**Background**

Pipe fitters and welders need to hold long steel pipe at a comfortable height, turn it about its own axis while they tack and weld, and move it across the shop. They use two or more stands under each length. We want a mobile pipe stand: a V-head with rollers, adjustable for height, on a caster base. It is a mid-priced professional tool. Cost matters, but not ahead of load capacity.

**Goals**

- Take steel pipe from 4 to 36 in nominal (114 to 914 mm outside). The pipe touches only the rollers and clears everything else by at least 5 mm.
- Carry 10 kN per stand while the pipe is turned, with no yielding at 1.5 times that load, applied upright.
- Adjust in height by at least 200 mm. The range must let a 4 in pipe rest with its underside 950 mm above the floor.
- Let one person set the height to within 1 mm, without tools and with the head empty. The setting must then hold by itself.
- Park by foot, locked against both rolling and swivelling.
- Accept the customer's own hold-down of 1/4 in chain, pulling up to 2 kN. The hold-down is sold separately.

**Constraints**

- With its casters pointing any way, the stand stays within a 1.2 m circle.
- Mass: 70 kg at most.
- It works indoors on smooth concrete, among grinding grit and weld spatter. Grease is the only upkeep to expect.
- Volume: 1,000 stands a year.
- The maker is a steel fabrication shop. Tooling money covers welding fixtures, but no dies or moulds.

# The design

**What the pipe does to the head**

I rate the stand at 11.1 kN (2,500 lb), a tenth over the brief, and use that figure in the sums below unless I give another.

The pipe range decides the head. A single pair of rollers has to be close enough to stop a 4 in pipe falling between them. With 101.6 mm rollers at ±91.5 mm, a 36 in pipe would then be held at only 10° to the vertical, and a side push of 0.18 of its weight would roll it out. Rollers at ±202.5 mm hold that pipe at 23.5°, but leave a 303 mm gap that a 4 in pipe drops through. So I use two pairs: the inner axles 78.5 mm above the head's middle flange, the outer ones 141 mm above it. Pipe up to about 20 in lies on the inner pair, larger pipe on the outer.

Small pipe is the hard case for the rollers. A 4 in pipe wedges at 58°, so each inner roller takes 11.1 / (2 cos 58°) = 10.5 kN. Grit and spatter are no place for open ball bearings, and turning is slow, so each roller gets a bought oil-soaked sintered bush on a 1/2 in shoulder screw. A bush as wide as the 25.4 mm rim would see about 33 MPa, over its 28 MPa limit for turning. I use one 31.75 mm long, backed by a short hub on each side of the roller: 10,460 / (12.72 × 30.95) = 27 MPa.

An ordinary through-bolt would pull the side plates together and pinch the roller. Here the 50.8 mm shoulder passes through one plate, crosses the 42 mm gap and seats in a counterbore 2.5 mm deep in the other. The lock nut clamps the shoulder's end against that seat, and the screw's head stays 0.3 mm off its plate. Each end carries 5.2 kN, which puts 5,230 / (12.65 × 2.5) = 165 MPa on the counterbore. Bending in the shoulder is 79 N·m / 199 mm³ = 400 MPa, in alloy steel of class 10.9.

The side plates are 6 mm S355, laser-cut, with three flanges bent outward. A pressed head would need a die. The inside bend radius is 7.5 mm, more than the thickness, and small reliefs separate the bends. The seams where the flanges meet are welded. The two plates are one part, with one of them turned round, so each axle finds a plain hole on one side and a counterbore on the other. Two bridges and two end plates have tabs that locate the side plates for welding.

**Height without a lock**

A pinned telescopic post is cheap but moves in steps, and the brief wants 1 mm. A hydraulic ram adds seals and can creep. I choose a 1-3/8-4 Acme screw hanging in the centre tube, with a nut resting on the tube's top flange. One turn lifts 6.35 mm, so 1 mm is about a sixth of a turn. The lead angle is 6.35 / (π × 31.75), or 3.6°. The thread therefore holds with any friction above about 0.06, and greased steel has more.

The upright load puts only 18 MPa on the thread's root, so a 1 in screw would carry it. Side force is what asks for the larger one. With 36 in pipe at full height, the pipe's centre is 893 mm above the top of the tube. The 28.1 mm root, in cold-drawn 1018 at 370 MPa, yields under (370 − 18) × 2,180 / 893 = 0.86 kN. A 1 in screw would manage about a third of that.

Height is set with the head empty, so there is no thrust bearing. Even a 20 kg head needs only about 10 N at the handle. The nut spreads the rated load over the greased flange at about 13 MPa.

Lowering stops when the side plates meet the nut. Raising stops when a weld bead in the screw's groove meets the nut's thread, with 110 mm of screw still below. The head's middle flange then moves from 59 to 282 mm above the top flange: 223 mm of travel. A nut 19 mm shorter would give 242 mm, but at the lowest setting its handle would pass about 6 mm under the side plates, close enough to pinch a finger near the nut. With the 57 mm nut that gap is 25 mm. There is no key, so the head swivels to line up with the pipe. Turning the head while the nut stands still changes the height, so head and handle should be swung together, and the head held while the handle turns.

With nothing to hold it, the head would lift straight out when someone grabs it to lift the stand. So two lugs welded to the nut hang outside the top flange, and a 5/16 in keeper screw in each reaches under it. They turn with the nut, 1.2 mm below the flange, because the height screw's play and bending can rock the nut by about 0.7 mm there. The base and casters weigh 44 kg. One keeper screw carrying them alone would see 430 N × 8.2 mm / 23 mm³, or about 150 MPa.

**Five legs**

Counted at the caster stems, three legs on the same circle put the tipping edge 178 mm from the axis. Five put it at 288 mm, and three would need a circle far over 1.2 m to match. Four come closer, but a rigid four-legged frame can rock onto two opposite casters. At 10 kN plus the stand's own weight that is 5.3 kN each, and the casters are rated 500 kg, or 4.9 kN. With five, the worst set of three puts about 4.7 kN on one caster, also counted at the stems. Wheels that all trail the same way can raise that to 5.7 kN, so the full load still needs a flat floor.

The casters are bought 8 in scaffold units. One foot lever locks wheel and swivel together. The stems stand on a 711 mm circle, in sockets whose rims carry the load. A cross bolt only keeps each stem in place.

Legs are 25.4 × 76.2 × 3 mm tube on edge, and 45° braces carry load from the upper part of the centre tube to near the leg tips. Without braces, a leg with its wheel trailing outward would see about 230 MPa at the tube, and nearly yield at 1.5 times. With them, the worst leg stays under 120 MPa. The braces push the legs outward, and a disc under the hub ties the legs together. Everything here is sawn or laser-cut from stock, machined where it must fit, and MIG-welded in fixtures. Closed hollows are vented, and the disc has a drain.

**Building it**

The base is welded in order: disc, centre tube, legs, sockets, braces, top flange. For the head, the nut with its handle and keeper lugs goes onto the screw from the top, above the stop bead, and the head then makes it captive. Both bridges are welded to the screw all round while it stands free. Then come one side plate, the end plates, the other side plate and the chain retainers. Base and head are powder-coated, with bores, threads and the running faces of flange and nut masked. Rollers and spacers are zinc-plated and go in last. The casters are bolted in, the head is lowered into the base, and the two keeper screws are turned in under the top flange.

**Against the brief**

- Pipe 114 to 914 mm, 5 mm clear: met. The closest is 4 in pipe, 13 mm from the side plates.
- 10 kN while turning: met by sums on a flat floor once the rollers' rims are hardened, missed where only three casters touch, until stronger ones are found. The bush sees about 24 MPa at 10 kN.
- No yield at 1.5 times: missed at the rollers, otherwise to be tested. At 15 kN, a 4 in pipe presses on their rims at about 890 MPa, and unhardened C45 begins to yield at about 600. The rims must be hardened before release, which isn't in the model yet. The other sums hold for an upright load, but the welded joints need a proof load. I would watch the bridges, braces, top flange and bottom disc first.
- Travel of 200 mm: met, 223 mm.
- 4 in pipe at 950 mm: met. Its underside ranges from 872 to 1,095 mm.
- Set to 1 mm by hand, and self-holding: met by sums.
- Foot parking, both motions locked: met by the caster's brake.
- Chain hold-down, 2 kN: met by sums, about 80 MPa in the retainer where it joins the side plate, against a yield of 355 MPa.
- 1.2 m circle: met, 1.04 m with every wheel trailing outward.
- 70 kg: 61 kg as modelled, of which the casters are 29 kg. Whether the thicker screw, its wider tube and stronger casters fit into the 9 kg left is still to be checked.
- Grit and spatter, with grease as the only upkeep: not shown. The greased screw lies open above the nut and the treads are polyurethane, so a shop trial must show whether they need guards.
- Mid price and 1,000 a year: not costed. Parts and shop hours must be worked out before release.

The main weakness is side force. The screw has about 1 mm of play in its tube, and the lean adds to the bending. I estimate that at the rated load, fully raised with 36 in pipe, it yields under about 0.5 kN at the pipe, still to be tested. The stop bead then sits at the tube's top, and the heat of its weld may have softened the screw there, so it could yield sooner. A loaded stand should be wheeled with its head low. But one person's shove can reach 0.5 kN, so the screw must be thicker, in a wider centre tube, with its top end turned down to fit the bridges between the side plates; its size has to be worked out from the pushes, stops and knocks a loaded stand gets, and it adds mass and cost. The model that follows has neither this, nor the hardened rims, nor the stronger casters described below, and all three hold up its release.

On an uneven floor that leaves only three casters down, one of them could see 5.7 kN at 10 kN, and 6.3 kN at 11.1 kN, over its 4.9 kN rating. The casters must therefore be rated 750 kg (7.4 kN) each, at a higher price and perhaps more mass, and have yet to be found with this stem and brake; until then, both loads are for a flat floor. Four such casters would carry the load too, but with the tipping edge at 356 × cos 45° = 251 mm instead of 288 mm, so I keep five.

design.py (build123d, millimetres) builds the pieces and their assembly, and ends with product, the parts list, where each made piece names the folder of its shop programs. Its other words: bodies: what moves as one, the first standing still; joins: how the copies of a body hold; joints: a tree, each at 0 in the pose drawn; holds_by: the pair that keeps a setting, or hand, or load; stops: copies that meet at the end of a range; followers: pushed along until they touch; rolls: how it runs on the floor; order: each copy with the way it comes from, and how far; show: about six seconds of the product at work; along: threaded on before the wire is fixed; carries: the load of its use; yearly: how many are made in a year; spec: the ratings, loads, sizes and flows of such a product; lead: screwed in along its way.

FILE: design.py
"""Pipe stand: a V-head with four rollers on an Acme screw, in a welded base on five braked casters.

The head's two retainers take a chain hold-down, which is a separate accessory.
"""

from math import cos, radians, sin, sqrt, tan

from build123d import *


INCH = 25.4
RATING = 11100  # newtons, 2,500 lb
UP = (Align.CENTER, Align.CENTER, Align.MIN)
DOWN = (Align.CENTER, Align.CENTER, Align.MAX)

# Caster, bought: 8 in scaffold caster with a 1-3/8 x 4 in stem. Its wheel trails toward +x.
WHEEL_D, WHEEL_W, TRAIL, CASTER_H = 8 * INCH, 2 * INCH, 61, 251
AXLE_Z = WHEEL_D / 2
TREAD_W, RIM_W, RIM_D, RIM_EDGE, RIM_BORE, HUB_D, HUB_WASHER, WEB_T = 38, 47, 159, 2, 134, 44, 41, 7
SPOKES, SPOKE_W, SPOKE_TURN, RIB_T, RIB_H, WINDOW_IN, WINDOW_OUT = 4, 22, -13, 4, 34, 30, 58
STEM_D, STEM_L, STEM_HOLE = 1.375 * INCH, 4 * INCH, INCH / 2
STEM_HOLE_LOW, STEM_HOLE_HIGH = 2 * INCH, 2.5 * INCH  # the bolt takes the upper hole
DISC_D, DISC_T, TEETH, TOOTH_GAP, TOOTH_H = 97, 6, 30, 5, 3
CUP_D, CUP_H = 87, 11.5
KING_D, KING_HEAD = 20, 30  # king pin
FORK_T, FORK_GAP, FORK_W, FORK_RAKE = 6, 62, 50, 24.5
EAR_GAP, EAR_H, JOGGLE_FROM, JOGGLE_TO = 40, 30, -12, -34
PIVOT_X, PIVOT_Z, PIVOT_D, AXLE_D = -64, 192, 8, 12.7
LEVER_L, LEVER_T, LEVER_TIP, LEVER_UP, LEVER_SWING = 77, 3, 12, 61.5, 110
CAM_R, CAM_THROW, CAM_PAST, CAM_TOE, CAM_HEEL = 8, 3.7, 10, 13, 11  # the cam ends past centre, on its heel
SHOE_T, SHOE_W, SHOE_R, SHOE_CROWN, SHOE_LOW, SHOE_HIGH = 3, 46, 660, (-53.8, 209), 85, 255
SHOE_TIP, SHOE_TAPER_LOW, SHOE_TAPER_HIGH = 26, 31, 12
SHOE_STROKE = CAM_THROW * (cos(radians(CAM_PAST)) - cos(radians(LEVER_SWING - CAM_PAST)))
PLAY = 0.2  # between the caster's moving parts

# Base
LEGS, FIRST_LEG, LEG_REACH = 5, -90, 14 * INCH
TUBE_D, TUBE_WALL = 42.4, 3.2
FLANGE_D, FLANGE_T, FLANGE_TOP, FLANGE_CHAMFER = 66, 5, 734, 0.5
FLANGE_BORE, PILOT_D, PILOT_H = 36.6, 42.7, 1.5  # a recess centres the flange on the tube, so that its bore leaves no ledge
LEG_W, LEG_H, LEG_R, LEG_Z = INCH, 3 * INCH, 6, 278
LEG_WALL = 3  # legs and braces
LEG_TOP = LEG_Z + LEG_H
TUBE_L = FLANGE_TOP - FLANGE_T + PILOT_H - LEG_Z
SOCKET_D, SOCKET_WALL, SOCKET_L, SOCKET_HOLE = 1.75 * INCH, 4, 114, 11.5  # drawn tube; takes the 1-3/8 in scaffold stem and a 7/16 in bolt
SADDLE_IN, SADDLE_OUT = 18, LEG_REACH - 19  # saw cuts: they leave a land on each saddle's horns
BRACE_W, BRACE_SLOPE, BRACE_FOOT = INCH, 45, 283  # foot: where its axis meets the leg's top
BRACE_L = (BRACE_FOOT - SADDLE_IN) / cos(radians(BRACE_SLOPE))
VENT_D = 10  # through the leg, under the brace's foot: vents both in welding
BOTTOM_D, BOTTOM_T = 140, 3
DRAIN_D = 20

# Height screw and nut: 1-3/8-4 Acme, 29 degrees
SCREW_D, SCREW_L, LEAD, FLANK = 1.375 * INCH, 18 * INCH, INCH / 4, 14.5
GROOVE_TIP, GROOVE_DEPTH = 2.4, 3.4
BEAD_D, BEAD_ARC = 34.7, 90  # upper stop: a bead of weld fills the screw's groove, and is dressed to below the crests
NUT_D, NUT_H, NUT_CHAMFER = 2 * INCH, 57, 0.5
NUT_BORE, NUT_MAJOR, NUT_TIP, NUT_MOUTH = 28.6, 35.5, 2.3, 36  # the mouths are chamfered to beyond the thread's root
ROD_D, HANDLE_SPAN, ROD_CHAMFER = 19, 305, 1
SEAT_D, SEAT_AT, SEAT_UP = 19.5, 23, 19  # seats of the rods in the nut, low enough to leave room for fingers under the side plates
ROD_L = HANDLE_SPAN / 2 - SEAT_AT
# Keeper: two lugs on the nut hang outside the top flange, and a socket cap screw (ASME B18.3) in each reaches under it
LUG_T, LUG_IN, LUG_OUT, LUG_H, LUG_GAP, LUG_EDGE = 15, 34.5, 44.5, 15, 1.5, 8
CATCH_D, CATCH_L, CATCH_PITCH, CATCH_HEAD, CATCH_HEAD_H, CATCH_KEY = 5 / 16 * INCH, 0.75 * INCH, INCH / 18, 11.9, 7.9, INCH / 4
CATCH_RUNOUT, CATCH_CLEAR, CATCH_PLAY = 3, 8.4, 1.2  # the play lets the nut rock with the height screw
CATCH_DOWN = FLANGE_T + CATCH_PLAY + CATCH_D / 2  # from the flange's top to the axis of these screws

# V-head. Its heights count from the top of the middle flange.
HEAD_Z, SCREW_TOP = 879, 65
PLATE_T = 6  # the stock plate nearest to 1/4 in
HEAD_GAP = 42
BEND_R = 7.5
FOOT, ARM_SLOPE, ARM_L, ARM_TIP, CROTCH = 36, 33, 286, 32.5, 57.5
CROTCH_R, TIP_R, LIP_W, LIP_R, RELIEF_D = 20, 5, 38, 19, 4
LIP_GAP = 0.3  # between the flanges; this seam and the gap between the bends are welded shut, and carry the arms' thrust
ROLLERS = [(91.5, 78.5), (202.5, 141)]  # for 4 to 36 in pipe: small pipe lies on the inner pair, large pipe on the outer
TAB_W, TAB_AT, TAB_PLAY = 12.7, 25.4, 0.5
BRIDGE_L, BRIDGE_LEVELS, BRIDGE_HOLE = 76, (22.5, 54), 35.3
END_H, END_AT = 24, (276, 20.5)  # along and above the arm's flange
KEEPER_T, KEEPER_H, KEEPER_CUT, KEEPER_FOOT, KEEPER_TAB = 10, 52.5, 18, 14, 6  # a chain retainer on each side plate
EYE_D, EYE_AT, CHAIN_SLOT, SLOT_AT, SLOT_TOP, HOOK_Z = 32, (11, 14), 10, 13.5, 44, 30  # for a 1/4 in chain
ROLLER_D, ROLLER_W, ROLLER_CHAMFER, ROLLER_FILLET = 4 * INCH, INCH, 0.5, 1
# 1/2 x 5/8 x 1-1/4 in sintered bush, sold oversize, its bore as pressed in; 4 in pipe at the rating puts 27 MPa on it
BUSH_D, BUSH_L, BUSH_TIGHT, BUSH_BORE = 0.625 * INCH, 1.25 * INCH, 0.06, 12.72
SPACER_D, SPACER_BORE, SPACER_L = 25, 13, 4.7  # leaves a roller 0.6 of end play after coating
# An axle's shoulder bears in both plates: it passes through one, and its nut draws it into a counterbore in the other. The thread hangs clear
SHOULDER_HOLE, SHOULDER_SEAT, THREAD_HOLE = 12.9, 2.5, 10.3

# Inch fasteners: ASME B18.3 shoulder screw, B18.2.1 cap screw, B18.16.6 lock nuts, SAE washer
SHOULDER_D, SHOULDER_L, SHOULDER_HEAD, SHOULDER_HEAD_H, SHOULDER_KEY = 12.65, 2 * INCH, 19, 7.9, INCH / 4
STUD_D, STUD_L, STUD_PITCH, THIN_NUT_AF, THIN_NUT_H = 0.375 * INCH, 15.9, INCH / 16, 14.3, 7
NECK_D, NECK_L = 7.7, 2.5  # between the shoulder and its thread
BOLT_D, BOLT_L, BOLT_PITCH, BOLT_THREAD, BOLT_AF, BOLT_HEAD_H = 7 / 16 * INCH, 2.5 * INCH, INCH / 14, 28.5, 15.9, 7.1
LOCK_NUT_H, WASHER_D, WASHER_BORE, WASHER_T = 11.5, 23.4, 11.9, 1.7

# Range of the head: down until the side plates meet the nut, up until the bead meets the start of the nut's thread
LEAST_IN_TUBE = 110  # of screw below the nut at the upper stop
SCREW_Z = HEAD_Z + SCREW_TOP - SCREW_L
NUT_SINKS = BEND_R + PLATE_T - sqrt((BEND_R + PLATE_T) ** 2 - (HEAD_GAP / 2 + PLATE_T + BEND_R - NUT_D / 2) ** 2)
DROP = HEAD_Z - PLATE_T + NUT_SINKS - FLANGE_TOP - NUT_H
RISE = FLANGE_TOP - SCREW_Z - LEAST_IN_TUBE
THREAD_START = (NUT_MOUTH - BEAD_D - LEAD + NUT_TIP + (NUT_MAJOR - BEAD_D) * tan(radians(FLANK))) / 2  # where it leaves the chamfer, from the nut's face


def polar(length, angle):
    return Vector(length * cos(radians(angle)), length * sin(radians(angle)))


def on_arm(along, above):
    """A point of the right arm, counted from the corner between the middle flange and the arm's."""
    return Vector(FOOT, 0) + polar(along, ARM_SLOPE) + polar(above, ARM_SLOPE + 90)


def near(shapes, *points):
    """The vertex or edge nearest to each point."""
    return [shapes.sort_by_distance(Vector(point))[0] for point in points]


# ---------------------------------------------------------------- base


def make_centre_tube():
    with BuildPart() as tube:
        Cylinder(TUBE_D / 2, TUBE_L, align=UP)
        Hole(TUBE_D / 2 - TUBE_WALL)
    return tube.part


def make_top_flange():
    """The nut turns on its top, which is faced and greased."""
    with BuildPart() as flange:
        Cylinder(FLANGE_D / 2, FLANGE_T, align=UP)
        Hole(FLANGE_BORE / 2)
        Cylinder(PILOT_D / 2, PILOT_H, align=UP, mode=Mode.SUBTRACT)
        chamfer(flange.edges().group_by(Axis.Z)[-1], FLANGE_CHAMFER)
    return flange.part


def make_bottom_disc():
    with BuildPart() as disc:
        Cylinder(BOTTOM_D / 2, BOTTOM_T, align=UP)
        Hole(DRAIN_D / 2)
    return disc.part


def make_leg():
    """Along +x from the stand's axis, its underside on z = 0."""
    with BuildPart() as leg:
        with BuildSketch(Plane.YZ.offset(SADDLE_IN)), Locations((0, LEG_H / 2)):
            RectangleRounded(LEG_W, LEG_H, LEG_R)
            RectangleRounded(LEG_W - 2 * LEG_WALL, LEG_H - 2 * LEG_WALL, LEG_R - LEG_WALL, mode=Mode.SUBTRACT)
        extrude(amount=SADDLE_OUT - SADDLE_IN)
        Hole(TUBE_D / 2)
        with Locations((LEG_REACH, 0)):
            Hole(SOCKET_D / 2)
        with Locations((BRACE_FOOT, 0)):
            Hole(VENT_D / 2)
    return leg.part


def make_brace():
    """Along -x from the middle of its foot."""
    mitre = Plane.XY.rotated((0, -BRACE_SLOPE, 0))
    post = mitre.shift_origin(mitre.from_local_coords((-BRACE_FOOT, 0, 0)))
    with BuildPart() as brace:
        with BuildSketch(Plane.YZ.offset(BRACE_W)):
            RectangleRounded(BRACE_W, BRACE_W, LEG_R)
            RectangleRounded(BRACE_W - 2 * LEG_WALL, BRACE_W - 2 * LEG_WALL, LEG_R - LEG_WALL, mode=Mode.SUBTRACT)
        extrude(amount=-BRACE_L - 2 * BRACE_W)
        split(bisect_by=mitre)
        split(bisect_by=Plane((-BRACE_L, 0, 0), z_dir=mitre.x_dir))
        with Locations(post):
            Cylinder(TUBE_D / 2, BRACE_L, align=UP, mode=Mode.SUBTRACT)
    return brace.part


def make_socket():
    with BuildPart() as socket:
        Cylinder(SOCKET_D / 2, SOCKET_L, align=UP)
        Hole(SOCKET_D / 2 - SOCKET_WALL)
        with Locations(Location((0, 0, STEM_HOLE_HIGH), (90, 0, 0))):
            Hole(SOCKET_HOLE / 2)
    return socket.part


# ---------------------------------------------------------------- screw and nut


def acme_groove(root, tip, way):
    """One turn of a thread's groove, from its root radius outward (way 1) or inward (way -1)."""
    deep = GROOVE_DEPTH + 0.5
    mouth = tip / 2 + deep * tan(radians(FLANK))
    with BuildPart(mode=Mode.PRIVATE) as groove:
        with BuildLine():
            Helix(LEAD, LEAD, root)
        with BuildSketch(Plane.XZ):
            Polygon((root, -tip / 2), (root + way * deep, -mouth), (root + way * deep, mouth), (root, tip / 2), align=None)
        sweep(is_frenet=True)
    return groove.part


def make_height_screw():
    """Rolled Acme rod in low-carbon steel, which welds; bought cut to length and chamfered. Its stop bead is laid in the head's welding jig."""
    groove = acme_groove(SCREW_D / 2 - GROOVE_DEPTH, GROOVE_TIP, 1)
    bead = LEAST_IN_TUBE + THREAD_START - LEAD * BEAD_ARC / 720  # height of its middle
    with BuildPart() as screw:
        Cylinder(SCREW_D / 2, SCREW_L, align=UP, rotation=(0, 0, 90))
        chamfer(screw.edges().filter_by(GeomType.CIRCLE), 1.5)
        first = (FLANGE_TOP + LEAD / 2 - SCREW_Z) % LEAD - 2 * LEAD
        with Locations([(0, 0, first + turn * LEAD) for turn in range(round(SCREW_L / LEAD) + 3)]):
            add(groove, mode=Mode.SUBTRACT)
        with Locations(Location((0, 0, bead - LEAD / 2), (bead - first) / LEAD * 360 - BEAD_ARC / 2)):
            Cylinder(BEAD_D / 2, LEAD, BEAD_ARC, align=None)
    return screw.part


def make_adjusting_nut():
    groove = acme_groove(NUT_MAJOR / 2, NUT_TIP, -1)
    with BuildPart() as nut:
        Cylinder(NUT_D / 2, NUT_H, align=UP, rotation=(0, 0, 90))
        chamfer(nut.edges().filter_by(GeomType.CIRCLE), NUT_CHAMFER)
        Cylinder(NUT_BORE / 2, NUT_H, align=UP, rotation=(0, 0, 90), mode=Mode.SUBTRACT)
        chamfer(nut.edges().filter_by(GeomType.CIRCLE).group_by(SortBy.RADIUS)[0], (NUT_MOUTH - NUT_BORE) / 2)
        with Locations([(0, 0, turn * LEAD) for turn in range(-1, round(NUT_H / LEAD) + 1)]):
            add(groove, mode=Mode.SUBTRACT)
        with Locations((0, 0, SEAT_UP)), PolarLocations(SEAT_AT, 2):
            Cylinder(SEAT_D / 2, SEAT_D, align=UP, rotation=(0, 90, 0), mode=Mode.SUBTRACT)
    return nut.part


def make_handle_rod():
    with BuildPart() as rod:
        Cylinder(ROD_D / 2, ROD_L, align=UP)
        chamfer(rod.edges().sort_by(Axis.Z)[-1], ROD_CHAMFER)
    return rod.part


def make_keeper_lug():
    """y points up, and z out from the nut's axis, along the tapped hole. Its saddle is welded to the nut at the sides and top."""
    foot = CATCH_DOWN + LUG_GAP
    with BuildPart() as lug:
        with BuildSketch(Plane.YZ):
            Polygon((-LUG_EDGE, LUG_IN), (foot, LUG_IN), (foot, SEAT_AT), (foot + LUG_H, SEAT_AT),
                    (foot + LUG_H, LUG_OUT), (-LUG_EDGE, LUG_OUT), align=None)
        extrude(amount=LUG_T / 2, both=True)
        Cylinder(NUT_D / 2, 4 * LUG_IN, rotation=(90, 0, 0), mode=Mode.SUBTRACT)
        Cylinder(CATCH_D / 2, LUG_OUT, align=UP, mode=Mode.SUBTRACT)
        with Locations((0, 0, LUG_OUT)):
            Cylinder(CATCH_CLEAR / 2, CATCH_RUNOUT, align=DOWN, mode=Mode.SUBTRACT)  # clears the end of the screw's thread
    return lug.part


# ---------------------------------------------------------------- head

WEB_BACK = BEND_R * tan(radians(ARM_SLOPE / 2))  # how far the web's corner lies from the flanges' corner
BEND_BACK = WEB_BACK + RELIEF_D / 2  # and where the bends begin


def side_plate_web():
    """The upright part of a side plate, above its three bends, with its slots and through holes."""
    right = [on_arm(WEB_BACK, BEND_R), on_arm(ARM_L, BEND_R), on_arm(ARM_L, ARM_TIP)]
    left = [Vector(-p.X, p.Y) for p in right]
    with BuildSketch(mode=Mode.PRIVATE) as web:
        Polygon(*right, (0, CROTCH), *left[::-1], align=None)
        fillet(near(web.vertices(), (0, CROTCH)), CROTCH_R)
        fillet(near(web.vertices(), right[2], left[2]), TIP_R)
        with Locations(right[0], left[0]):
            Circle(RELIEF_D / 2, mode=Mode.SUBTRACT)  # bend reliefs
        with Locations([(side * TAB_AT, level) for side in (1, -1) for level in BRIDGE_LEVELS]):
            Rectangle(TAB_W + TAB_PLAY, PLATE_T + TAB_PLAY, mode=Mode.SUBTRACT)
        end = on_arm(*END_AT)
        with Locations([Location((side * end.X, end.Y), side * ARM_SLOPE) for side in (1, -1)]):
            Rectangle(PLATE_T + TAB_PLAY, TAB_W + TAB_PLAY, mode=Mode.SUBTRACT)
        with Locations(ROLLERS):
            Circle(SHOULDER_HOLE / 2, mode=Mode.SUBTRACT)
        with Locations([(-x, z) for x, z in ROLLERS]):
            Circle(THREAD_HOLE / 2, mode=Mode.SUBTRACT)
    return web.sketch


def mitre_gap():
    """What is cut from a bend's end at x = 0: the weld gap, which narrows from the relief to the flange."""
    with BuildPart(mode=Mode.PRIVATE) as gap:
        for angle in range(-15, 106, 15):
            back = BEND_BACK + (LIP_GAP - BEND_BACK) * angle / 90
            with BuildSketch(Location((0, -PLATE_T - BEND_R, BEND_R), (-angle, 0, 0))), Locations((back, BEND_R + PLATE_T / 2)):
                Rectangle(2 * BEND_BACK, PLATE_T + 2, align=(Align.MAX, Align.CENTER))
        loft()
    return gap.part


def side_plate_lip(start, length, outer_end):
    """A bend and its flange, along +x from start; the flange's top is z = 0."""
    root, gap = -PLATE_T - BEND_R, Pos(start, 0, 0) * mitre_gap()
    with BuildPart(mode=Mode.PRIVATE) as lip:
        with BuildSketch(Plane.YZ.offset(start)), Locations((root, BEND_R)):
            Circle(BEND_R + PLATE_T)
            Circle(BEND_R, mode=Mode.SUBTRACT)
            Rectangle(LIP_W, LIP_W, align=(Align.MIN, Align.MAX), mode=Mode.INTERSECT)
        extrude(amount=length)
        add(gap if outer_end else [gap, gap.mirror(Plane.YZ)], mode=Mode.SUBTRACT)
        with BuildSketch() as flange:
            with Locations((start + LIP_GAP, root)):
                Rectangle(length - LIP_GAP * (1 if outer_end else 2), LIP_W - BEND_R, align=(Align.MIN, Align.MAX))
            if outer_end:
                fillet(near(flange.vertices(), (length, -PLATE_T - LIP_W)), LIP_R)
            else:
                with Locations((0, -PLATE_T - LIP_W)):
                    Rectangle(KEEPER_T + TAB_PLAY, 2 * KEEPER_TAB + TAB_PLAY, mode=Mode.SUBTRACT)  # notch for the chain retainer's foot
        extrude(amount=-PLATE_T)
    return lip.part


def make_side_plate():
    """Its inner face is y = 0, and its flanges point to -y."""
    web, middle = side_plate_web(), side_plate_lip(-FOOT, 2 * FOOT, False)
    arm = Location((FOOT, 0, 0), (0, -ARM_SLOPE, 0)) * side_plate_lip(0, ARM_L, True)
    with BuildPart() as plate:
        with BuildSketch(Plane.XZ):
            add(web)
        extrude(amount=PLATE_T)
        add([middle, arm, arm.mirror(Plane.YZ)])
        with BuildSketch(Plane.XZ), Locations([(-x, z) for x, z in ROLLERS]):
            Circle(SHOULDER_HOLE / 2)
        extrude(amount=SHOULDER_SEAT, mode=Mode.SUBTRACT)
    return plate.part


def make_bridge():
    with BuildPart() as bridge:
        with BuildSketch():
            Rectangle(BRIDGE_L, HEAD_GAP)
            with GridLocations(2 * TAB_AT, 0, 2, 1):
                Rectangle(TAB_W, HEAD_GAP + 2 * PLATE_T)
            Circle(BRIDGE_HOLE / 2, mode=Mode.SUBTRACT)
        extrude(amount=PLATE_T / 2, both=True)
    return bridge.part


def make_end_plate():
    with BuildPart() as plate:
        with BuildSketch():
            Rectangle(END_H, HEAD_GAP)
            Rectangle(TAB_W, HEAD_GAP + 2 * PLATE_T)
        extrude(amount=PLATE_T / 2, both=True)
    return plate.part


def make_chain_retainer():
    """x runs out from the side plate, y up from its flange. The chain passes the eye, and a link seats in the slot."""
    with BuildPart() as retainer:
        with BuildSketch() as outline:
            Rectangle(LIP_W, KEEPER_H, align=(Align.MIN, Align.MIN))
            chamfer(near(outline.vertices(), (LIP_W, KEEPER_H)), KEEPER_CUT)
            fillet(near(outline.vertices(), (LIP_W - KEEPER_CUT, KEEPER_H), (LIP_W, KEEPER_H - KEEPER_CUT)), TIP_R)
            with Locations(EYE_AT):
                Circle(EYE_D / 2, mode=Mode.SUBTRACT)
            Rectangle(SLOT_AT, HOOK_Z, align=(Align.MIN, Align.MIN), mode=Mode.SUBTRACT)
            Rectangle(LIP_W - KEEPER_FOOT, EYE_AT[1], align=(Align.MIN, Align.MIN), mode=Mode.SUBTRACT)
            with Locations((SLOT_AT, (SLOT_TOP + EYE_AT[1]) / 2)):
                SlotOverall(SLOT_TOP - EYE_AT[1], CHAIN_SLOT, rotation=90, mode=Mode.SUBTRACT)
            with Locations((LIP_W, 0)):
                Rectangle(KEEPER_TAB, PLATE_T, align=(Align.MAX, Align.MAX))
        extrude(amount=KEEPER_T / 2, both=True)
    return retainer.part


def make_roller():
    """On each side a hub, as large as a spacer, backs the end of the bush."""
    with BuildPart() as roller:
        Cylinder(ROLLER_D / 2, ROLLER_W)
        Cylinder(SPACER_D / 2, BUSH_L)
        Hole(BUSH_D / 2)
        bore, hubs, rim = roller.edges().filter_by(GeomType.CIRCLE).group_by(SortBy.RADIUS)
        chamfer(bore + rim + hubs.sort_by(Axis.Z)[::3], ROLLER_CHAMFER)
        fillet(near(roller.edges().filter_by(GeomType.CIRCLE), *[(SPACER_D / 2, 0, side * ROLLER_W / 2) for side in (1, -1)]), ROLLER_FILLET)
    return roller.part


def make_spacer():
    with BuildPart() as spacer:
        Cylinder(SPACER_D / 2, SPACER_L)
        Hole(SPACER_BORE / 2)
    return spacer.part

# ---------------------------------------------------------------- bought fasteners


def hexagon(across_flats, height):
    """A head or nut blank on z = 0, its top corners turned off."""
    with BuildPart(mode=Mode.PRIVATE) as blank:
        with BuildSketch():
            RegularPolygon(across_flats / 2, 6, major_radius=False)
        extrude(amount=height)
        Cone(across_flats / 2 + 1.7 * height, across_flats / 2 - 0.2, height, align=UP, mode=Mode.INTERSECT)
    return blank.part


def lock_nut(thread, across_flats, height):
    blank = hexagon(across_flats, 0.7 * height)
    with BuildPart(mode=Mode.PRIVATE) as nut:
        add(blank)
        Cylinder(across_flats / 2 - 0.4, height, align=UP)  # the collar round the nylon ring
        fillet(nut.edges().sort_by(Axis.Z)[-1], 1.2)
        Hole(thread / 2)
    return nut.part


def make_lock_nut():
    return lock_nut(BOLT_D, BOLT_AF, LOCK_NUT_H)


def make_thin_lock_nut():
    return lock_nut(STUD_D, THIN_NUT_AF, THIN_NUT_H)


def make_caster_bolt():
    head = hexagon(BOLT_AF, BOLT_HEAD_H)
    with BuildPart() as bolt:
        Cylinder(BOLT_D / 2, BOLT_L, align=DOWN)
        chamfer(bolt.edges().sort_by(Axis.Z)[0], 1)
        add(head)
    return bolt.part


def make_washer():
    with BuildPart() as washer:
        Cylinder(WASHER_D / 2, WASHER_T, align=UP)
        Hole(WASHER_BORE / 2)
    return washer.part


def make_shoulder_screw():
    """The shoulder's end, which seats in the far side plate's counterbore, is z = 0."""
    with BuildPart() as screw:
        Cylinder(NECK_D / 2, NECK_L, align=DOWN)
        with Locations((0, 0, -NECK_L)):
            Cylinder(STUD_D / 2, STUD_L - NECK_L, align=DOWN)
        Cylinder(SHOULDER_D / 2, SHOULDER_L, align=UP)
        with Locations((0, 0, SHOULDER_L)):
            Cylinder(SHOULDER_HEAD / 2, SHOULDER_HEAD_H, align=UP)
        ends = screw.edges().sort_by(Axis.Z)
        chamfer([ends[0], ends[-1]], 0.8)
        with BuildSketch(Plane.XY.offset(SHOULDER_L + SHOULDER_HEAD_H)):
            RegularPolygon(SHOULDER_KEY / 2, 6, major_radius=False)
        extrude(amount=-5, mode=Mode.SUBTRACT)
    return screw.part


def make_bush():
    with BuildPart() as bush:
        Cylinder((BUSH_D + BUSH_TIGHT) / 2, BUSH_L)
        Hole(BUSH_BORE / 2)
        chamfer(bush.edges().filter_by(GeomType.CIRCLE), 0.4)
    return bush.part


def make_keeper_screw():
    """The underside of its head is z = 0."""
    with BuildPart() as screw:
        Cylinder(CATCH_D / 2, CATCH_L, align=DOWN)
        Cylinder(CATCH_HEAD / 2, CATCH_HEAD_H, align=UP)
        ends = screw.edges().sort_by(Axis.Z)
        chamfer([ends[0], ends[-1]], 0.8)
        with BuildSketch(Plane.XY.offset(CATCH_HEAD_H)):
            RegularPolygon(CATCH_KEY / 2, 6, major_radius=False)
        extrude(amount=-4, mode=Mode.SUBTRACT)
    return screw.part


# ---------------------------------------------------------------- bought caster, standing on z = 0

CUP_TOP = CASTER_H - DISC_T - PLAY

def make_caster_stem():
    with BuildPart() as stem:
        with BuildSketch(Plane.XY.offset(CASTER_H)):
            Circle(DISC_D / 2)
            with PolarLocations(DISC_D / 2, TEETH):
                Rectangle(2 * TOOTH_H, TOOTH_GAP, mode=Mode.SUBTRACT)
        extrude(amount=-DISC_T)
        with Locations((0, 0, CASTER_H)):
            Cylinder(STEM_D / 2, STEM_L, align=UP)
            Cylinder(KING_D / 2, DISC_T + CUP_H + 2 * PLAY, align=DOWN)
        with Locations((0, 0, CUP_TOP - CUP_H - PLAY)):
            Cylinder(KING_HEAD / 2, 5, align=DOWN)
        chamfer(stem.edges().sort_by(Axis.Z)[-1], 2.5)
        with Locations(Location((0, 0, CASTER_H + STEM_HOLE_HIGH), (90, 0, 0)), Location((0, 0, CASTER_H + STEM_HOLE_LOW), (0, 90, 0))):
            Hole(STEM_HOLE / 2)
    return stem.part


def make_caster_fork():
    """Swivel cup, two raked legs with ears, and the bolts of wheel and lever."""
    top, wide, narrow = CUP_TOP - CUP_H, FORK_GAP / 2, EAR_GAP / 2
    bolts = [((TRAIL, AXLE_Z), AXLE_D, wide + FORK_T, hexagon(19, 8), hexagon(19, 11)),
             ((PIVOT_X, PIVOT_Z), PIVOT_D, narrow + FORK_T, hexagon(14, 5.5), lock_nut(PIVOT_D, 14, 8))]
    with BuildPart() as fork:
        with BuildSketch(Plane.XZ) as side:
            with Locations(Location((TRAIL, AXLE_Z), FORK_RAKE)):
                Circle(FORK_W / 2)
                Rectangle(FORK_W, CASTER_H, align=(Align.CENTER, Align.MIN))
            with Locations((PIVOT_X, PIVOT_Z)):
                Circle(EAR_H / 2)
                Rectangle(-PIVOT_X, EAR_H, align=(Align.MIN, Align.CENTER))
            fillet(near(side.vertices(), (0, PIVOT_Z - EAR_H / 2)), 20)
            fillet(near(side.vertices(), (JOGGLE_FROM, PIVOT_Z + EAR_H / 2)), 9)
        extrude(amount=FORK_GAP, both=True)
        with BuildSketch():
            inner = [(WHEEL_D, wide), (JOGGLE_FROM, wide), (JOGGLE_TO, narrow), (-WHEEL_D, narrow)]
            Polygon(*inner[::-1], *[(x, y + FORK_T) for x, y in inner], align=None)
            mirror(about=Plane.XZ)
        extrude(amount=top, mode=Mode.INTERSECT)
        with Locations((0, 0, top)):
            Cylinder(CUP_D / 2, CUP_H, align=UP)
        Hole(KING_D / 2 + PLAY)
        for (x, z), d, face, head, nut in bolts:
            with Locations(Location((x, face, z), (-90, 0, 0))):
                add(head)
                Cylinder(d / 2, 2 * face + d + 0.5, align=DOWN)
            with Locations(Location((x, -face, z), (90, 0, 0))):
                add(nut)
    return fork.part


def make_caster_wheel():
    """The iron centre, about z, with a bearing washer at each end of its hub."""
    hub = FORK_GAP / 2 - PLAY
    with BuildPart() as wheel:
        with BuildSketch(Plane.XZ):
            Polygon((AXLE_D / 2 + PLAY / 2, 0), (RIM_D / 2, 0), (RIM_D / 2, RIM_W / 2), (RIM_D / 2 - RIM_EDGE, WHEEL_W / 2),
                    (RIM_BORE / 2, WHEEL_W / 2), (RIM_BORE / 2 - 2, WEB_T / 2), (HUB_D / 2 + 2, WEB_T / 2), (HUB_D / 2, WHEEL_W / 2),
                    (HUB_WASHER / 2, WHEEL_W / 2), (HUB_WASHER / 2, hub), (AXLE_D / 2 + PLAY / 2, hub), align=None)
            mirror(about=Plane.XZ)
        revolve(axis=Axis.Z)
        with BuildSketch() as windows:
            Circle(WINDOW_OUT)
            Circle(WINDOW_IN, mode=Mode.SUBTRACT)
            with PolarLocations(RIM_D / 4, SPOKES):
                Rectangle(RIM_D / 2, SPOKE_W, mode=Mode.SUBTRACT)
            fillet(windows.vertices(), 6)
        extrude(amount=WEB_T, both=True, mode=Mode.SUBTRACT)
        with PolarLocations((RIM_BORE + HUB_D) / 4, SPOKES):
            Box((RIM_BORE - HUB_D) / 2 + 2, RIB_T, RIB_H)
    return wheel.part


def make_caster_tread():
    with BuildPart() as tread:
        with BuildSketch(Plane.XZ) as section:
            Polygon((RIM_D / 2, -RIM_W / 2), (WHEEL_D / 2, -TREAD_W / 2), (WHEEL_D / 2, TREAD_W / 2), (RIM_D / 2, RIM_W / 2), align=None)
            fillet(section.vertices().group_by(Axis.X)[-1], 3)
        revolve(axis=Axis.Z)
    return tread.part


def make_brake_lever():
    """A channel along +x from its pivot, the web toward +y. Each cheek ends in a cam between two flats."""
    free = 180 - LEVER_UP
    locked = free + LEVER_SWING
    cam = polar(CAM_THROW, locked - CAM_PAST)
    back, half = EAR_H / 2, EAR_GAP / 2 - PLAY
    toe, heel, waist = Vector(CAM_TOE, back), cam + polar(CAM_R, locked) + polar(CAM_HEEL, locked + 90), polar(back, -35)
    with BuildPart() as lever:
        with BuildSketch():
            with BuildLine():
                Polyline((LEVER_L, back - LEVER_TIP), (LEVER_L, back), toe, cam + polar(CAM_R, free))
                CenterArc(cam, CAM_R, free, LEVER_SWING)
                Line(cam + polar(CAM_R, locked), heel)
                RadiusArc(heel, waist, -back)
                RadiusArc(waist, (LEVER_L, back - LEVER_TIP), LEVER_L)
            make_face()
        extrude(amount=half, both=True)
        fillet(lever.edges().filter_by(Axis.X).group_by(Axis.Y)[-1], LEVER_T - 0.5)
        with Locations((0, back - LEVER_T)):
            Box(3 * LEVER_L, LEVER_L, 2 * (half - LEVER_T), align=(Align.CENTER, Align.MAX, Align.CENTER), mode=Mode.SUBTRACT)
        Hole(PIVOT_D / 2 + PLAY / 4)
    return lever.part


def make_brake_plate():
    """A bowed plate whose notches slide on the fork's ears; the cam pushes it into the tread and the teeth."""
    x, z = SHOE_CROWN
    half = SHOE_W / 2
    with BuildPart() as plate:
        with BuildSketch(Plane.XZ), Locations((x + SHOE_R, z)):
            Circle(SHOE_R + SHOE_T)
            Circle(SHOE_R, mode=Mode.SUBTRACT)
        extrude(amount=half, both=True)
        with BuildSketch(Plane.YZ):
            Polygon((0, SHOE_LOW), (SHOE_TIP / 2, SHOE_LOW), (half, SHOE_LOW + SHOE_TAPER_LOW),
                    (half, SHOE_HIGH - SHOE_TAPER_HIGH), (SHOE_TIP / 2, SHOE_HIGH), (0, SHOE_HIGH), align=None)
            with Locations((EAR_GAP / 2 - PLAY, PIVOT_Z)):
                Rectangle(half, EAR_H + 2 * PLAY, align=(Align.MIN, Align.CENTER), mode=Mode.SUBTRACT)
            mirror(about=Plane.YZ)
        extrude(amount=PIVOT_X, mode=Mode.INTERSECT)
        with Locations((x, 0, CASTER_H - DISC_T / 2)):
            Box(TOOTH_H + 0.6, TOOTH_GAP / 2, DISC_T - 1, align=(Align.MIN, Align.CENTER, Align.CENTER))  # nib that enters the teeth
    return plate.part


# ---------------------------------------------------------------- assembly

ANGLES = [FIRST_LEG + k * 360 / LEGS for k in range(LEGS)]
ARMS = [Rot(0, 0, angle) for angle in ANGLES]
CASTERS = [arm * Pos(LEG_REACH, 0, 0) for arm in ARMS]
WHEELS = [caster * Location((TRAIL, 0, AXLE_Z), (90, 0, SPOKE_TURN)) for caster in CASTERS]
PIVOTS = [caster * Location((PIVOT_X, 0, PIVOT_Z), (90, 180, LEVER_UP)) for caster in CASTERS]
BOLTS = [caster * Location((0, 0, CASTER_H + STEM_HOLE_HIGH), (90, 0, 0)) for caster in CASTERS]
SIDES = [Pos(0, 0, HEAD_Z) * Rot(0, 0, angle) for angle in (0, 180)]
AXLES = [side * Location((x, 0, z), (90, 0, 0)) for side in SIDES for x, z in ROLLERS]
FLIP = Rot(180, 0, 0)
LUGS = [Rot(0, 0, angle) * Location((0, 0, FLANGE_TOP - CATCH_DOWN), (90, 0, 0)) for angle in (0, 180)]

if __name__ == "__main__":
    leg, brace, socket = make_leg(), make_brace(), make_socket()
    side_plate, bridge, end_plate, retainer = make_side_plate(), make_bridge(), make_end_plate(), make_chain_retainer()
    rod, roller, bush, spacer = make_handle_rod(), make_roller(), make_bush(), make_spacer()
    lug, keeper_screw = make_keeper_lug(), make_keeper_screw()
    shoulder_screw, thin_nut = make_shoulder_screw(), make_thin_lock_nut()
    bolt, nut, washer = make_caster_bolt(), make_lock_nut(), make_washer()
    stem, fork, wheel, tread = make_caster_stem(), make_caster_fork(), make_caster_wheel(), make_caster_tread()
    lever, brake_plate = make_brake_lever(), make_brake_plate()
    end = on_arm(*END_AT)
    assembly = Compound(children=[
        Pos(0, 0, LEG_Z) * make_centre_tube(),  # Centre tube-1
        Pos(0, 0, FLANGE_TOP - FLANGE_T) * make_top_flange(),  # Top flange-1
        Pos(0, 0, LEG_Z - BOTTOM_T) * make_bottom_disc(),  # Bottom disc-1
        *[arm * Pos(0, 0, LEG_Z) * leg for arm in ARMS],  # Leg
        *[arm * Location((BRACE_FOOT, 0, LEG_TOP), (0, BRACE_SLOPE, 0)) * brace for arm in ARMS],  # Brace
        *[caster * Pos(0, 0, CASTER_H) * socket for caster in CASTERS],  # Socket
        Pos(0, 0, FLANGE_TOP) * make_adjusting_nut(),  # Adjusting nut-1
        *[Rot(0, 0, angle) * Location((SEAT_AT, 0, FLANGE_TOP + SEAT_UP), (0, 90, 0)) * rod for angle in (0, 180)],  # Handle rod
        *[place * lug for place in LUGS],  # Keeper lug
        *[place * Pos(0, 0, LUG_OUT) * keeper_screw for place in LUGS],  # Keeper screw
        Pos(0, 0, SCREW_Z) * make_height_screw(),  # Height screw-1
        *[side * Pos(0, -HEAD_GAP / 2, 0) * side_plate for side in SIDES],  # Side plate
        *[Pos(0, 0, HEAD_Z + level) * bridge for level in BRIDGE_LEVELS],  # Bridge
        *[side * Location((end.X, 0, end.Y), (0, 90 - ARM_SLOPE, 0)) * end_plate for side in SIDES],  # End plate
        *[side * Location((0, -HEAD_GAP / 2 - PLATE_T, 0), (90, -90, 0)) * retainer for side in SIDES],  # Chain retainer
        *[axle * roller for axle in AXLES],  # Roller
        *[axle * bush for axle in AXLES],  # Bush
        *[axle * Pos(0, 0, way * (HEAD_GAP - SPACER_L) / 2) * spacer for axle in AXLES for way in (1, -1)],  # Spacer
        *[axle * Pos(0, 0, -HEAD_GAP / 2 - SHOULDER_SEAT) * shoulder_screw for axle in AXLES],  # Shoulder screw
        *[axle * FLIP * Pos(0, 0, HEAD_GAP / 2 + PLATE_T) * thin_nut for axle in AXLES],  # Thin lock nut
        *[caster * stem for caster in CASTERS],  # Caster stem
        *[caster * fork for caster in CASTERS],  # Caster fork
        *[place * wheel for place in WHEELS],  # Caster wheel
        *[place * tread for place in WHEELS],  # Caster tread
        *[place * lever for place in PIVOTS],  # Brake lever
        *[caster * brake_plate for caster in CASTERS],  # Brake plate
        *[place * Pos(0, 0, SOCKET_D / 2 + WASHER_T) * bolt for place in BOLTS],  # Caster bolt
        *[place * turn * Pos(0, 0, SOCKET_D / 2) * washer for place in BOLTS for turn in (Pos(), FLIP)],  # Washer
        *[place * FLIP * Pos(0, 0, SOCKET_D / 2 + WASHER_T) * nut for place in BOLTS],  # Lock nut
    ])


def made(folder, finish="light grey paint", material="structural steel S355"):
    return {"folder": folder, "material": material, "finish": finish}


def caster_part(material, finish, grams):
    return {"bought": "scaffold swivel caster 8 x 2 in, stem 1-3/8 x 4 in, wheel and swivel brake, 500 kg", "material": material, "finish": finish, "grams": grams}


def thread(male, d, pitch, start, end):
    return [{"male": male, "d": d, "pitch": pitch, "from": [0, 0, start], "to": [0, 0, end]}]


def way(place, axis):
    """An axis of a place, in the product's frame."""
    return list((place * Pos(axis)).position - place.position)


def each(name, count):
    return [f"{name}-{n}" for n in range(1, count + 1)]


X, Y, Z = (1, 0, 0), (0, 1, 0), (0, 0, 1)
CASTER_PARTS = ["Caster stem", "Caster fork", "Caster wheel", "Caster tread", "Brake lever", "Brake plate"]
FIVE, FOUR = range(1, LEGS + 1), range(1, len(AXLES) + 1)

product = {
    "name": "Pipe stand with roller V-head on five casters",
    "yearly": 1000,
    "pieces": {
        "Centre tube": made("centre_tube"),
        "Top flange": made("top_flange"),
        "Bottom disc": made("bottom_disc"),
        "Leg": made("leg"),
        "Brace": made("brace"),
        "Socket": made("socket"),
        "Adjusting nut": made("adjusting_nut"),
        "Handle rod": made("handle_rod"),
        "Keeper lug": {**made("keeper_lug"), "threads": thread(False, CATCH_D, CATCH_PITCH, LUG_OUT - CATCH_RUNOUT, LUG_IN)},
        "Side plate": made("side_plate"),  # the cold-forming grade, S355MC
        "Bridge": made("bridge"),
        "End plate": made("end_plate"),
        "Chain retainer": made("chain_retainer"),
        "Roller": made("roller", "zinc steel", "steel C45"),
        "Spacer": made("spacer", "zinc steel", "free-cutting steel 11SMnPb30"),
        # cold-drawn AISI 1018, which yields at 370 MPa; its thread is masked when the head is coated, and greased
        "Height screw": {"bought": "Acme threaded rod 1-3/8-4 x 18 in, AISI 1018", "material": "structural steel S355", "finish": "steel", "grams": 2800},
        "Bush": {"bought": "oil-soaked sintered iron-copper bush 1/2 x 5/8 x 1-1/4 in, SAE 863, 28 MPa turning", "material": "sintered steel", "finish": "steel", "grams": 14},
        "Shoulder screw": {"bought": "socket shoulder screw 1/2 x 2 in, 3/8-16", "material": "alloy steel 10.9", "finish": "blackened steel", "grams": 75,
                           "threads": thread(True, STUD_D, STUD_PITCH, -NECK_L, -STUD_L)},
        "Thin lock nut": {"bought": "thin nylon-insert lock nut 3/8-16", "material": "steel", "finish": "zinc steel", "grams": 5,
                          "threads": thread(False, STUD_D, STUD_PITCH, 0, THIN_NUT_H)},
        "Keeper screw": {"bought": "socket head cap screw 5/16-18 x 3/4 in, with locking patch", "material": "alloy steel 10.9", "finish": "blackened steel", "grams": 12,
                         "threads": thread(True, CATCH_D, CATCH_PITCH, -CATCH_RUNOUT, -CATCH_L)},
        "Caster bolt": {"bought": "hex cap screw 7/16-14 x 2-1/2 in, grade 5", "material": "steel 8.8", "finish": "zinc steel", "grams": 58,
                        "threads": thread(True, BOLT_D, BOLT_PITCH, BOLT_THREAD - BOLT_L, -BOLT_L)},
        "Lock nut": {"bought": "nylon-insert lock nut 7/16-14", "material": "steel", "finish": "zinc steel", "grams": 10,
                     "threads": thread(False, BOLT_D, BOLT_PITCH, 0, LOCK_NUT_H)},
        "Washer": {"bought": "flat washer 7/16 in SAE", "material": "steel", "finish": "zinc steel", "grams": 4},
        "Caster stem": caster_part("steel", "zinc steel", 1000),
        "Caster fork": caster_part("steel", "zinc steel", 1200),
        "Caster wheel": caster_part("cast iron", "silver paint", 2700),
        "Caster tread": caster_part("polyurethane rubber", "grey rubber", 650),
        "Brake lever": caster_part("steel", "zinc steel", 110),
        "Brake plate": caster_part("steel", "zinc steel", 170),
    },
    "bodies": {
        "base": ["Centre tube-1"],
        "handle": ["Adjusting nut-1", *each("Handle rod", 2), *each("Keeper lug", 2), *each("Keeper screw", 2)],
        "head": ["Height screw-1", *each("Side plate", 2), *each("Bridge", 2), *each("End plate", 2), *each("Chain retainer", 2),
                 *each("Spacer", 8), *each("Shoulder screw", 4), *each("Thin lock nut", 4)],
        **{f"roller {n}": [f"Roller-{n}", f"Bush-{n}"] for n in FOUR},
        **{f"fork {n}": [f"Caster fork-{n}"] for n in FIVE},
        **{f"wheel {n}": [f"Caster wheel-{n}", f"Caster tread-{n}"] for n in FIVE},
        **{f"lever {n}": [f"Brake lever-{n}"] for n in FIVE},
        **{f"shoe {n}": [f"Brake plate-{n}"] for n in FIVE},
    },
    "joins": [  # all welds are MIG; bridges and end plates are welded along their edges as well as at their tabs
        ["Top flange-1", "Centre tube-1", "weld"],
        # at the centre tube, the upright seams of legs and braces join neighbour to neighbour, across a root gap
        *[[f"Leg-{n}", other, "weld"] for n in FIVE for other in ("Centre tube-1", f"Socket-{n}", f"Brace-{n}", "Bottom disc-1")],
        *[[f"Brace-{n}", "Centre tube-1", "weld"] for n in FIVE],
        *[[part, "Adjusting nut-1", "weld"] for part in each("Handle rod", 2) + each("Keeper lug", 2)],
        # each side plate is also welded to itself, where its three flanges and their bends meet
        *[[tie, plate, "weld"] for tie in each("Bridge", 2) + each("End plate", 2) for plate in each("Side plate", 2)],
        *[[f"Chain retainer-{n}", f"Side plate-{n}", "weld"] for n in (1, 2)],
        *[["Height screw-1", bridge, "weld"] for bridge in each("Bridge", 2)],
        *[[f"Bush-{n}", f"Roller-{n}", "press"] for n in FOUR],
    ],
    "joints": [
        {"name": "handle", "type": "hinge", "on": "base", "moves": "handle", "at": [0, 0, FLANGE_TOP], "axis": Z},
        {"name": "height", "type": "screw", "on": "handle", "moves": "head", "at": [0, 0, FLANGE_TOP + NUT_H / 2], "axis": Z, "pitch": LEAD,
         "range": [-DROP / LEAD * 360, RISE / LEAD * 360]},
        *[{"name": f"roller {n}", "type": "hinge", "on": "head", "moves": f"roller {n}", "at": list(axle.position), "axis": Y} for n, axle in zip(FOUR, AXLES)],
        *[joint for n, caster, wheel, pivot in zip(FIVE, CASTERS, WHEELS, PIVOTS) for joint in (
            {"name": f"swivel {n}", "type": "hinge", "on": "base", "moves": f"fork {n}", "at": list(caster.position + (0, 0, CUP_TOP)), "axis": Z},
            {"name": f"wheel {n}", "type": "hinge", "on": f"fork {n}", "moves": f"wheel {n}", "at": list(wheel.position), "axis": way(caster, Y)},
            {"name": f"brake {n}", "type": "hinge", "on": f"fork {n}", "moves": f"lever {n}", "at": list(pivot.position), "axis": way(caster, (0, -1, 0)),
             "range": [0, LEVER_SWING], "holds_by": [f"Brake lever-{n}", f"Brake plate-{n}"]},
            {"name": f"shoe {n}", "type": "slide", "on": f"fork {n}", "moves": f"shoe {n}", "at": list(pivot.position), "axis": way(caster, X), "range": [0, SHOE_STROKE + 0.1]})],
    ],
    "stops": [{"joint": "height", "at": -DROP / LEAD * 360, "between": ["Side plate-1", "Adjusting nut-1"]},
              {"joint": "height", "at": RISE / LEAD * 360, "between": ["Height screw-1", "Adjusting nut-1"]}],
    "followers": [{"joint": f"shoe {n}", "between": [f"Brake plate-{n}", f"Brake lever-{n}"], "toward": -1} for n in FIVE],
    "rolls": {"along": Y, "wheels": [[f"wheel {n}", f"Caster tread-{n}"] for n in FIVE]},

    "order": [
        {"put": ["Bottom disc-1"]},
        {"put": ["Centre tube-1"], "from": Z, "travel": 30},
        *[{"put": [f"{name}-{n}"], "from": way(arm, X), "travel": 30} for name in ("Leg", "Socket") for n, arm in zip(FIVE, ARMS)],
        *[{"put": [f"Brace-{n}"], "from": way(arm, (1, 0, 1)), "travel": 30} for n, arm in zip(FIVE, ARMS)],
        {"put": ["Top flange-1"], "from": Z, "travel": 20},
        {"put": [f"{part}-{n}" for part in CASTER_PARTS for n in FIVE], "from": [0, 0, -1], "travel": 120},
        *[step for n, place in zip(FIVE, BOLTS) for step in (
            {"put": [f"Washer-{2 * n - 1}"], "from": way(place, Z), "travel": 10},
            {"put": [f"Caster bolt-{n}"], "from": way(place, Z), "travel": 70},
            {"put": [f"Washer-{2 * n}"], "from": way(place * FLIP, Z), "travel": 25},
            {"put": [f"Lock nut-{n}"], "from": way(place * FLIP, Z), "travel": 25})],
        {"group": "head", "steps": [
            {"put": ["Height screw-1"]},
            {"group": "handle", "steps": [
                {"put": ["Adjusting nut-1"]},
                {"put": ["Handle rod-1"], "from": X, "travel": 10},
                {"put": ["Handle rod-2"], "from": [-1, 0, 0], "travel": 10},
                *[{"put": [f"Keeper lug-{n}"], "from": way(place, Z), "travel": 10} for n, place in zip((1, 2), LUGS)]]},
            # the nut goes on from the top, and stays captive between the bead and the head
            {"put": ["@handle"], "from": Z, "travel": 220, "lead": LEAD, "at": [0, 0, FLANGE_TOP]},
            # a jig holds each bridge square and at its height, and it is welded all round while the screw stands free; the seams are dressed flush with its long edges
            *[{"put": [bridge], "from": Z, "travel": 60} for bridge in each("Bridge", 2)],
            {"put": ["Side plate-2"], "from": Y, "travel": 20},
            {"put": each("End plate", 2), "from": [0, -1, 0], "travel": 20},
            {"put": ["Side plate-1"], "from": [0, -1, 0], "travel": 20},
            *[{"put": [f"Chain retainer-{n}"], "from": way(side, (0, -1, 1)), "travel": 30} for n, side in zip((1, 2), SIDES)],
            *[step for n, axle in zip(FOUR, AXLES) for step in (
                {"group": f"roller {n}", "steps": [{"put": [f"Roller-{n}"]}, {"put": [f"Bush-{n}"], "from": Y, "travel": 30}]},
                {"put": [f"@roller {n}"], "from": way(axle, (-sin(radians(ARM_SLOPE)), cos(radians(ARM_SLOPE)), 0)), "travel": 80},
                {"put": [f"Spacer-{2 * n - 1}", f"Spacer-{2 * n}"], "from": Z, "travel": 80},
                {"put": [f"Shoulder screw-{n}"], "from": way(axle, Z), "travel": 75},
                {"put": [f"Thin lock nut-{n}"], "from": way(axle * FLIP, Z), "travel": 20})]]},
        {"put": ["@head"], "from": Z, "travel": 260},
        *[{"put": [f"Keeper screw-{n}"], "from": way(place, Z), "travel": 25} for n, place in zip((1, 2), LUGS)],
    ],
    "show": [
        {"move": {f"swivel {n}": -angle % 180 - 90 for n, angle in zip(FIVE, ANGLES)}, "seconds": 1},
        {"move": {"roll": 300}, "seconds": 1.2},
        {"move": {f"brake {n}": LEVER_SWING for n in FIVE}, "seconds": 0.8},
        {"move": {"handle": -2880, "height": 2880}, "seconds": 3, "steady": True},
        {"move": {f"roller {n}": 360 for n in FOUR}, "seconds": 1},
    ],
    "carries": [{"on": [f"Shoulder screw-{n}", f"Shoulder screw-{n + 2}"], "newtons": RATING} for n in (1, 2)],
    "spec": {"grams": 60600},
}
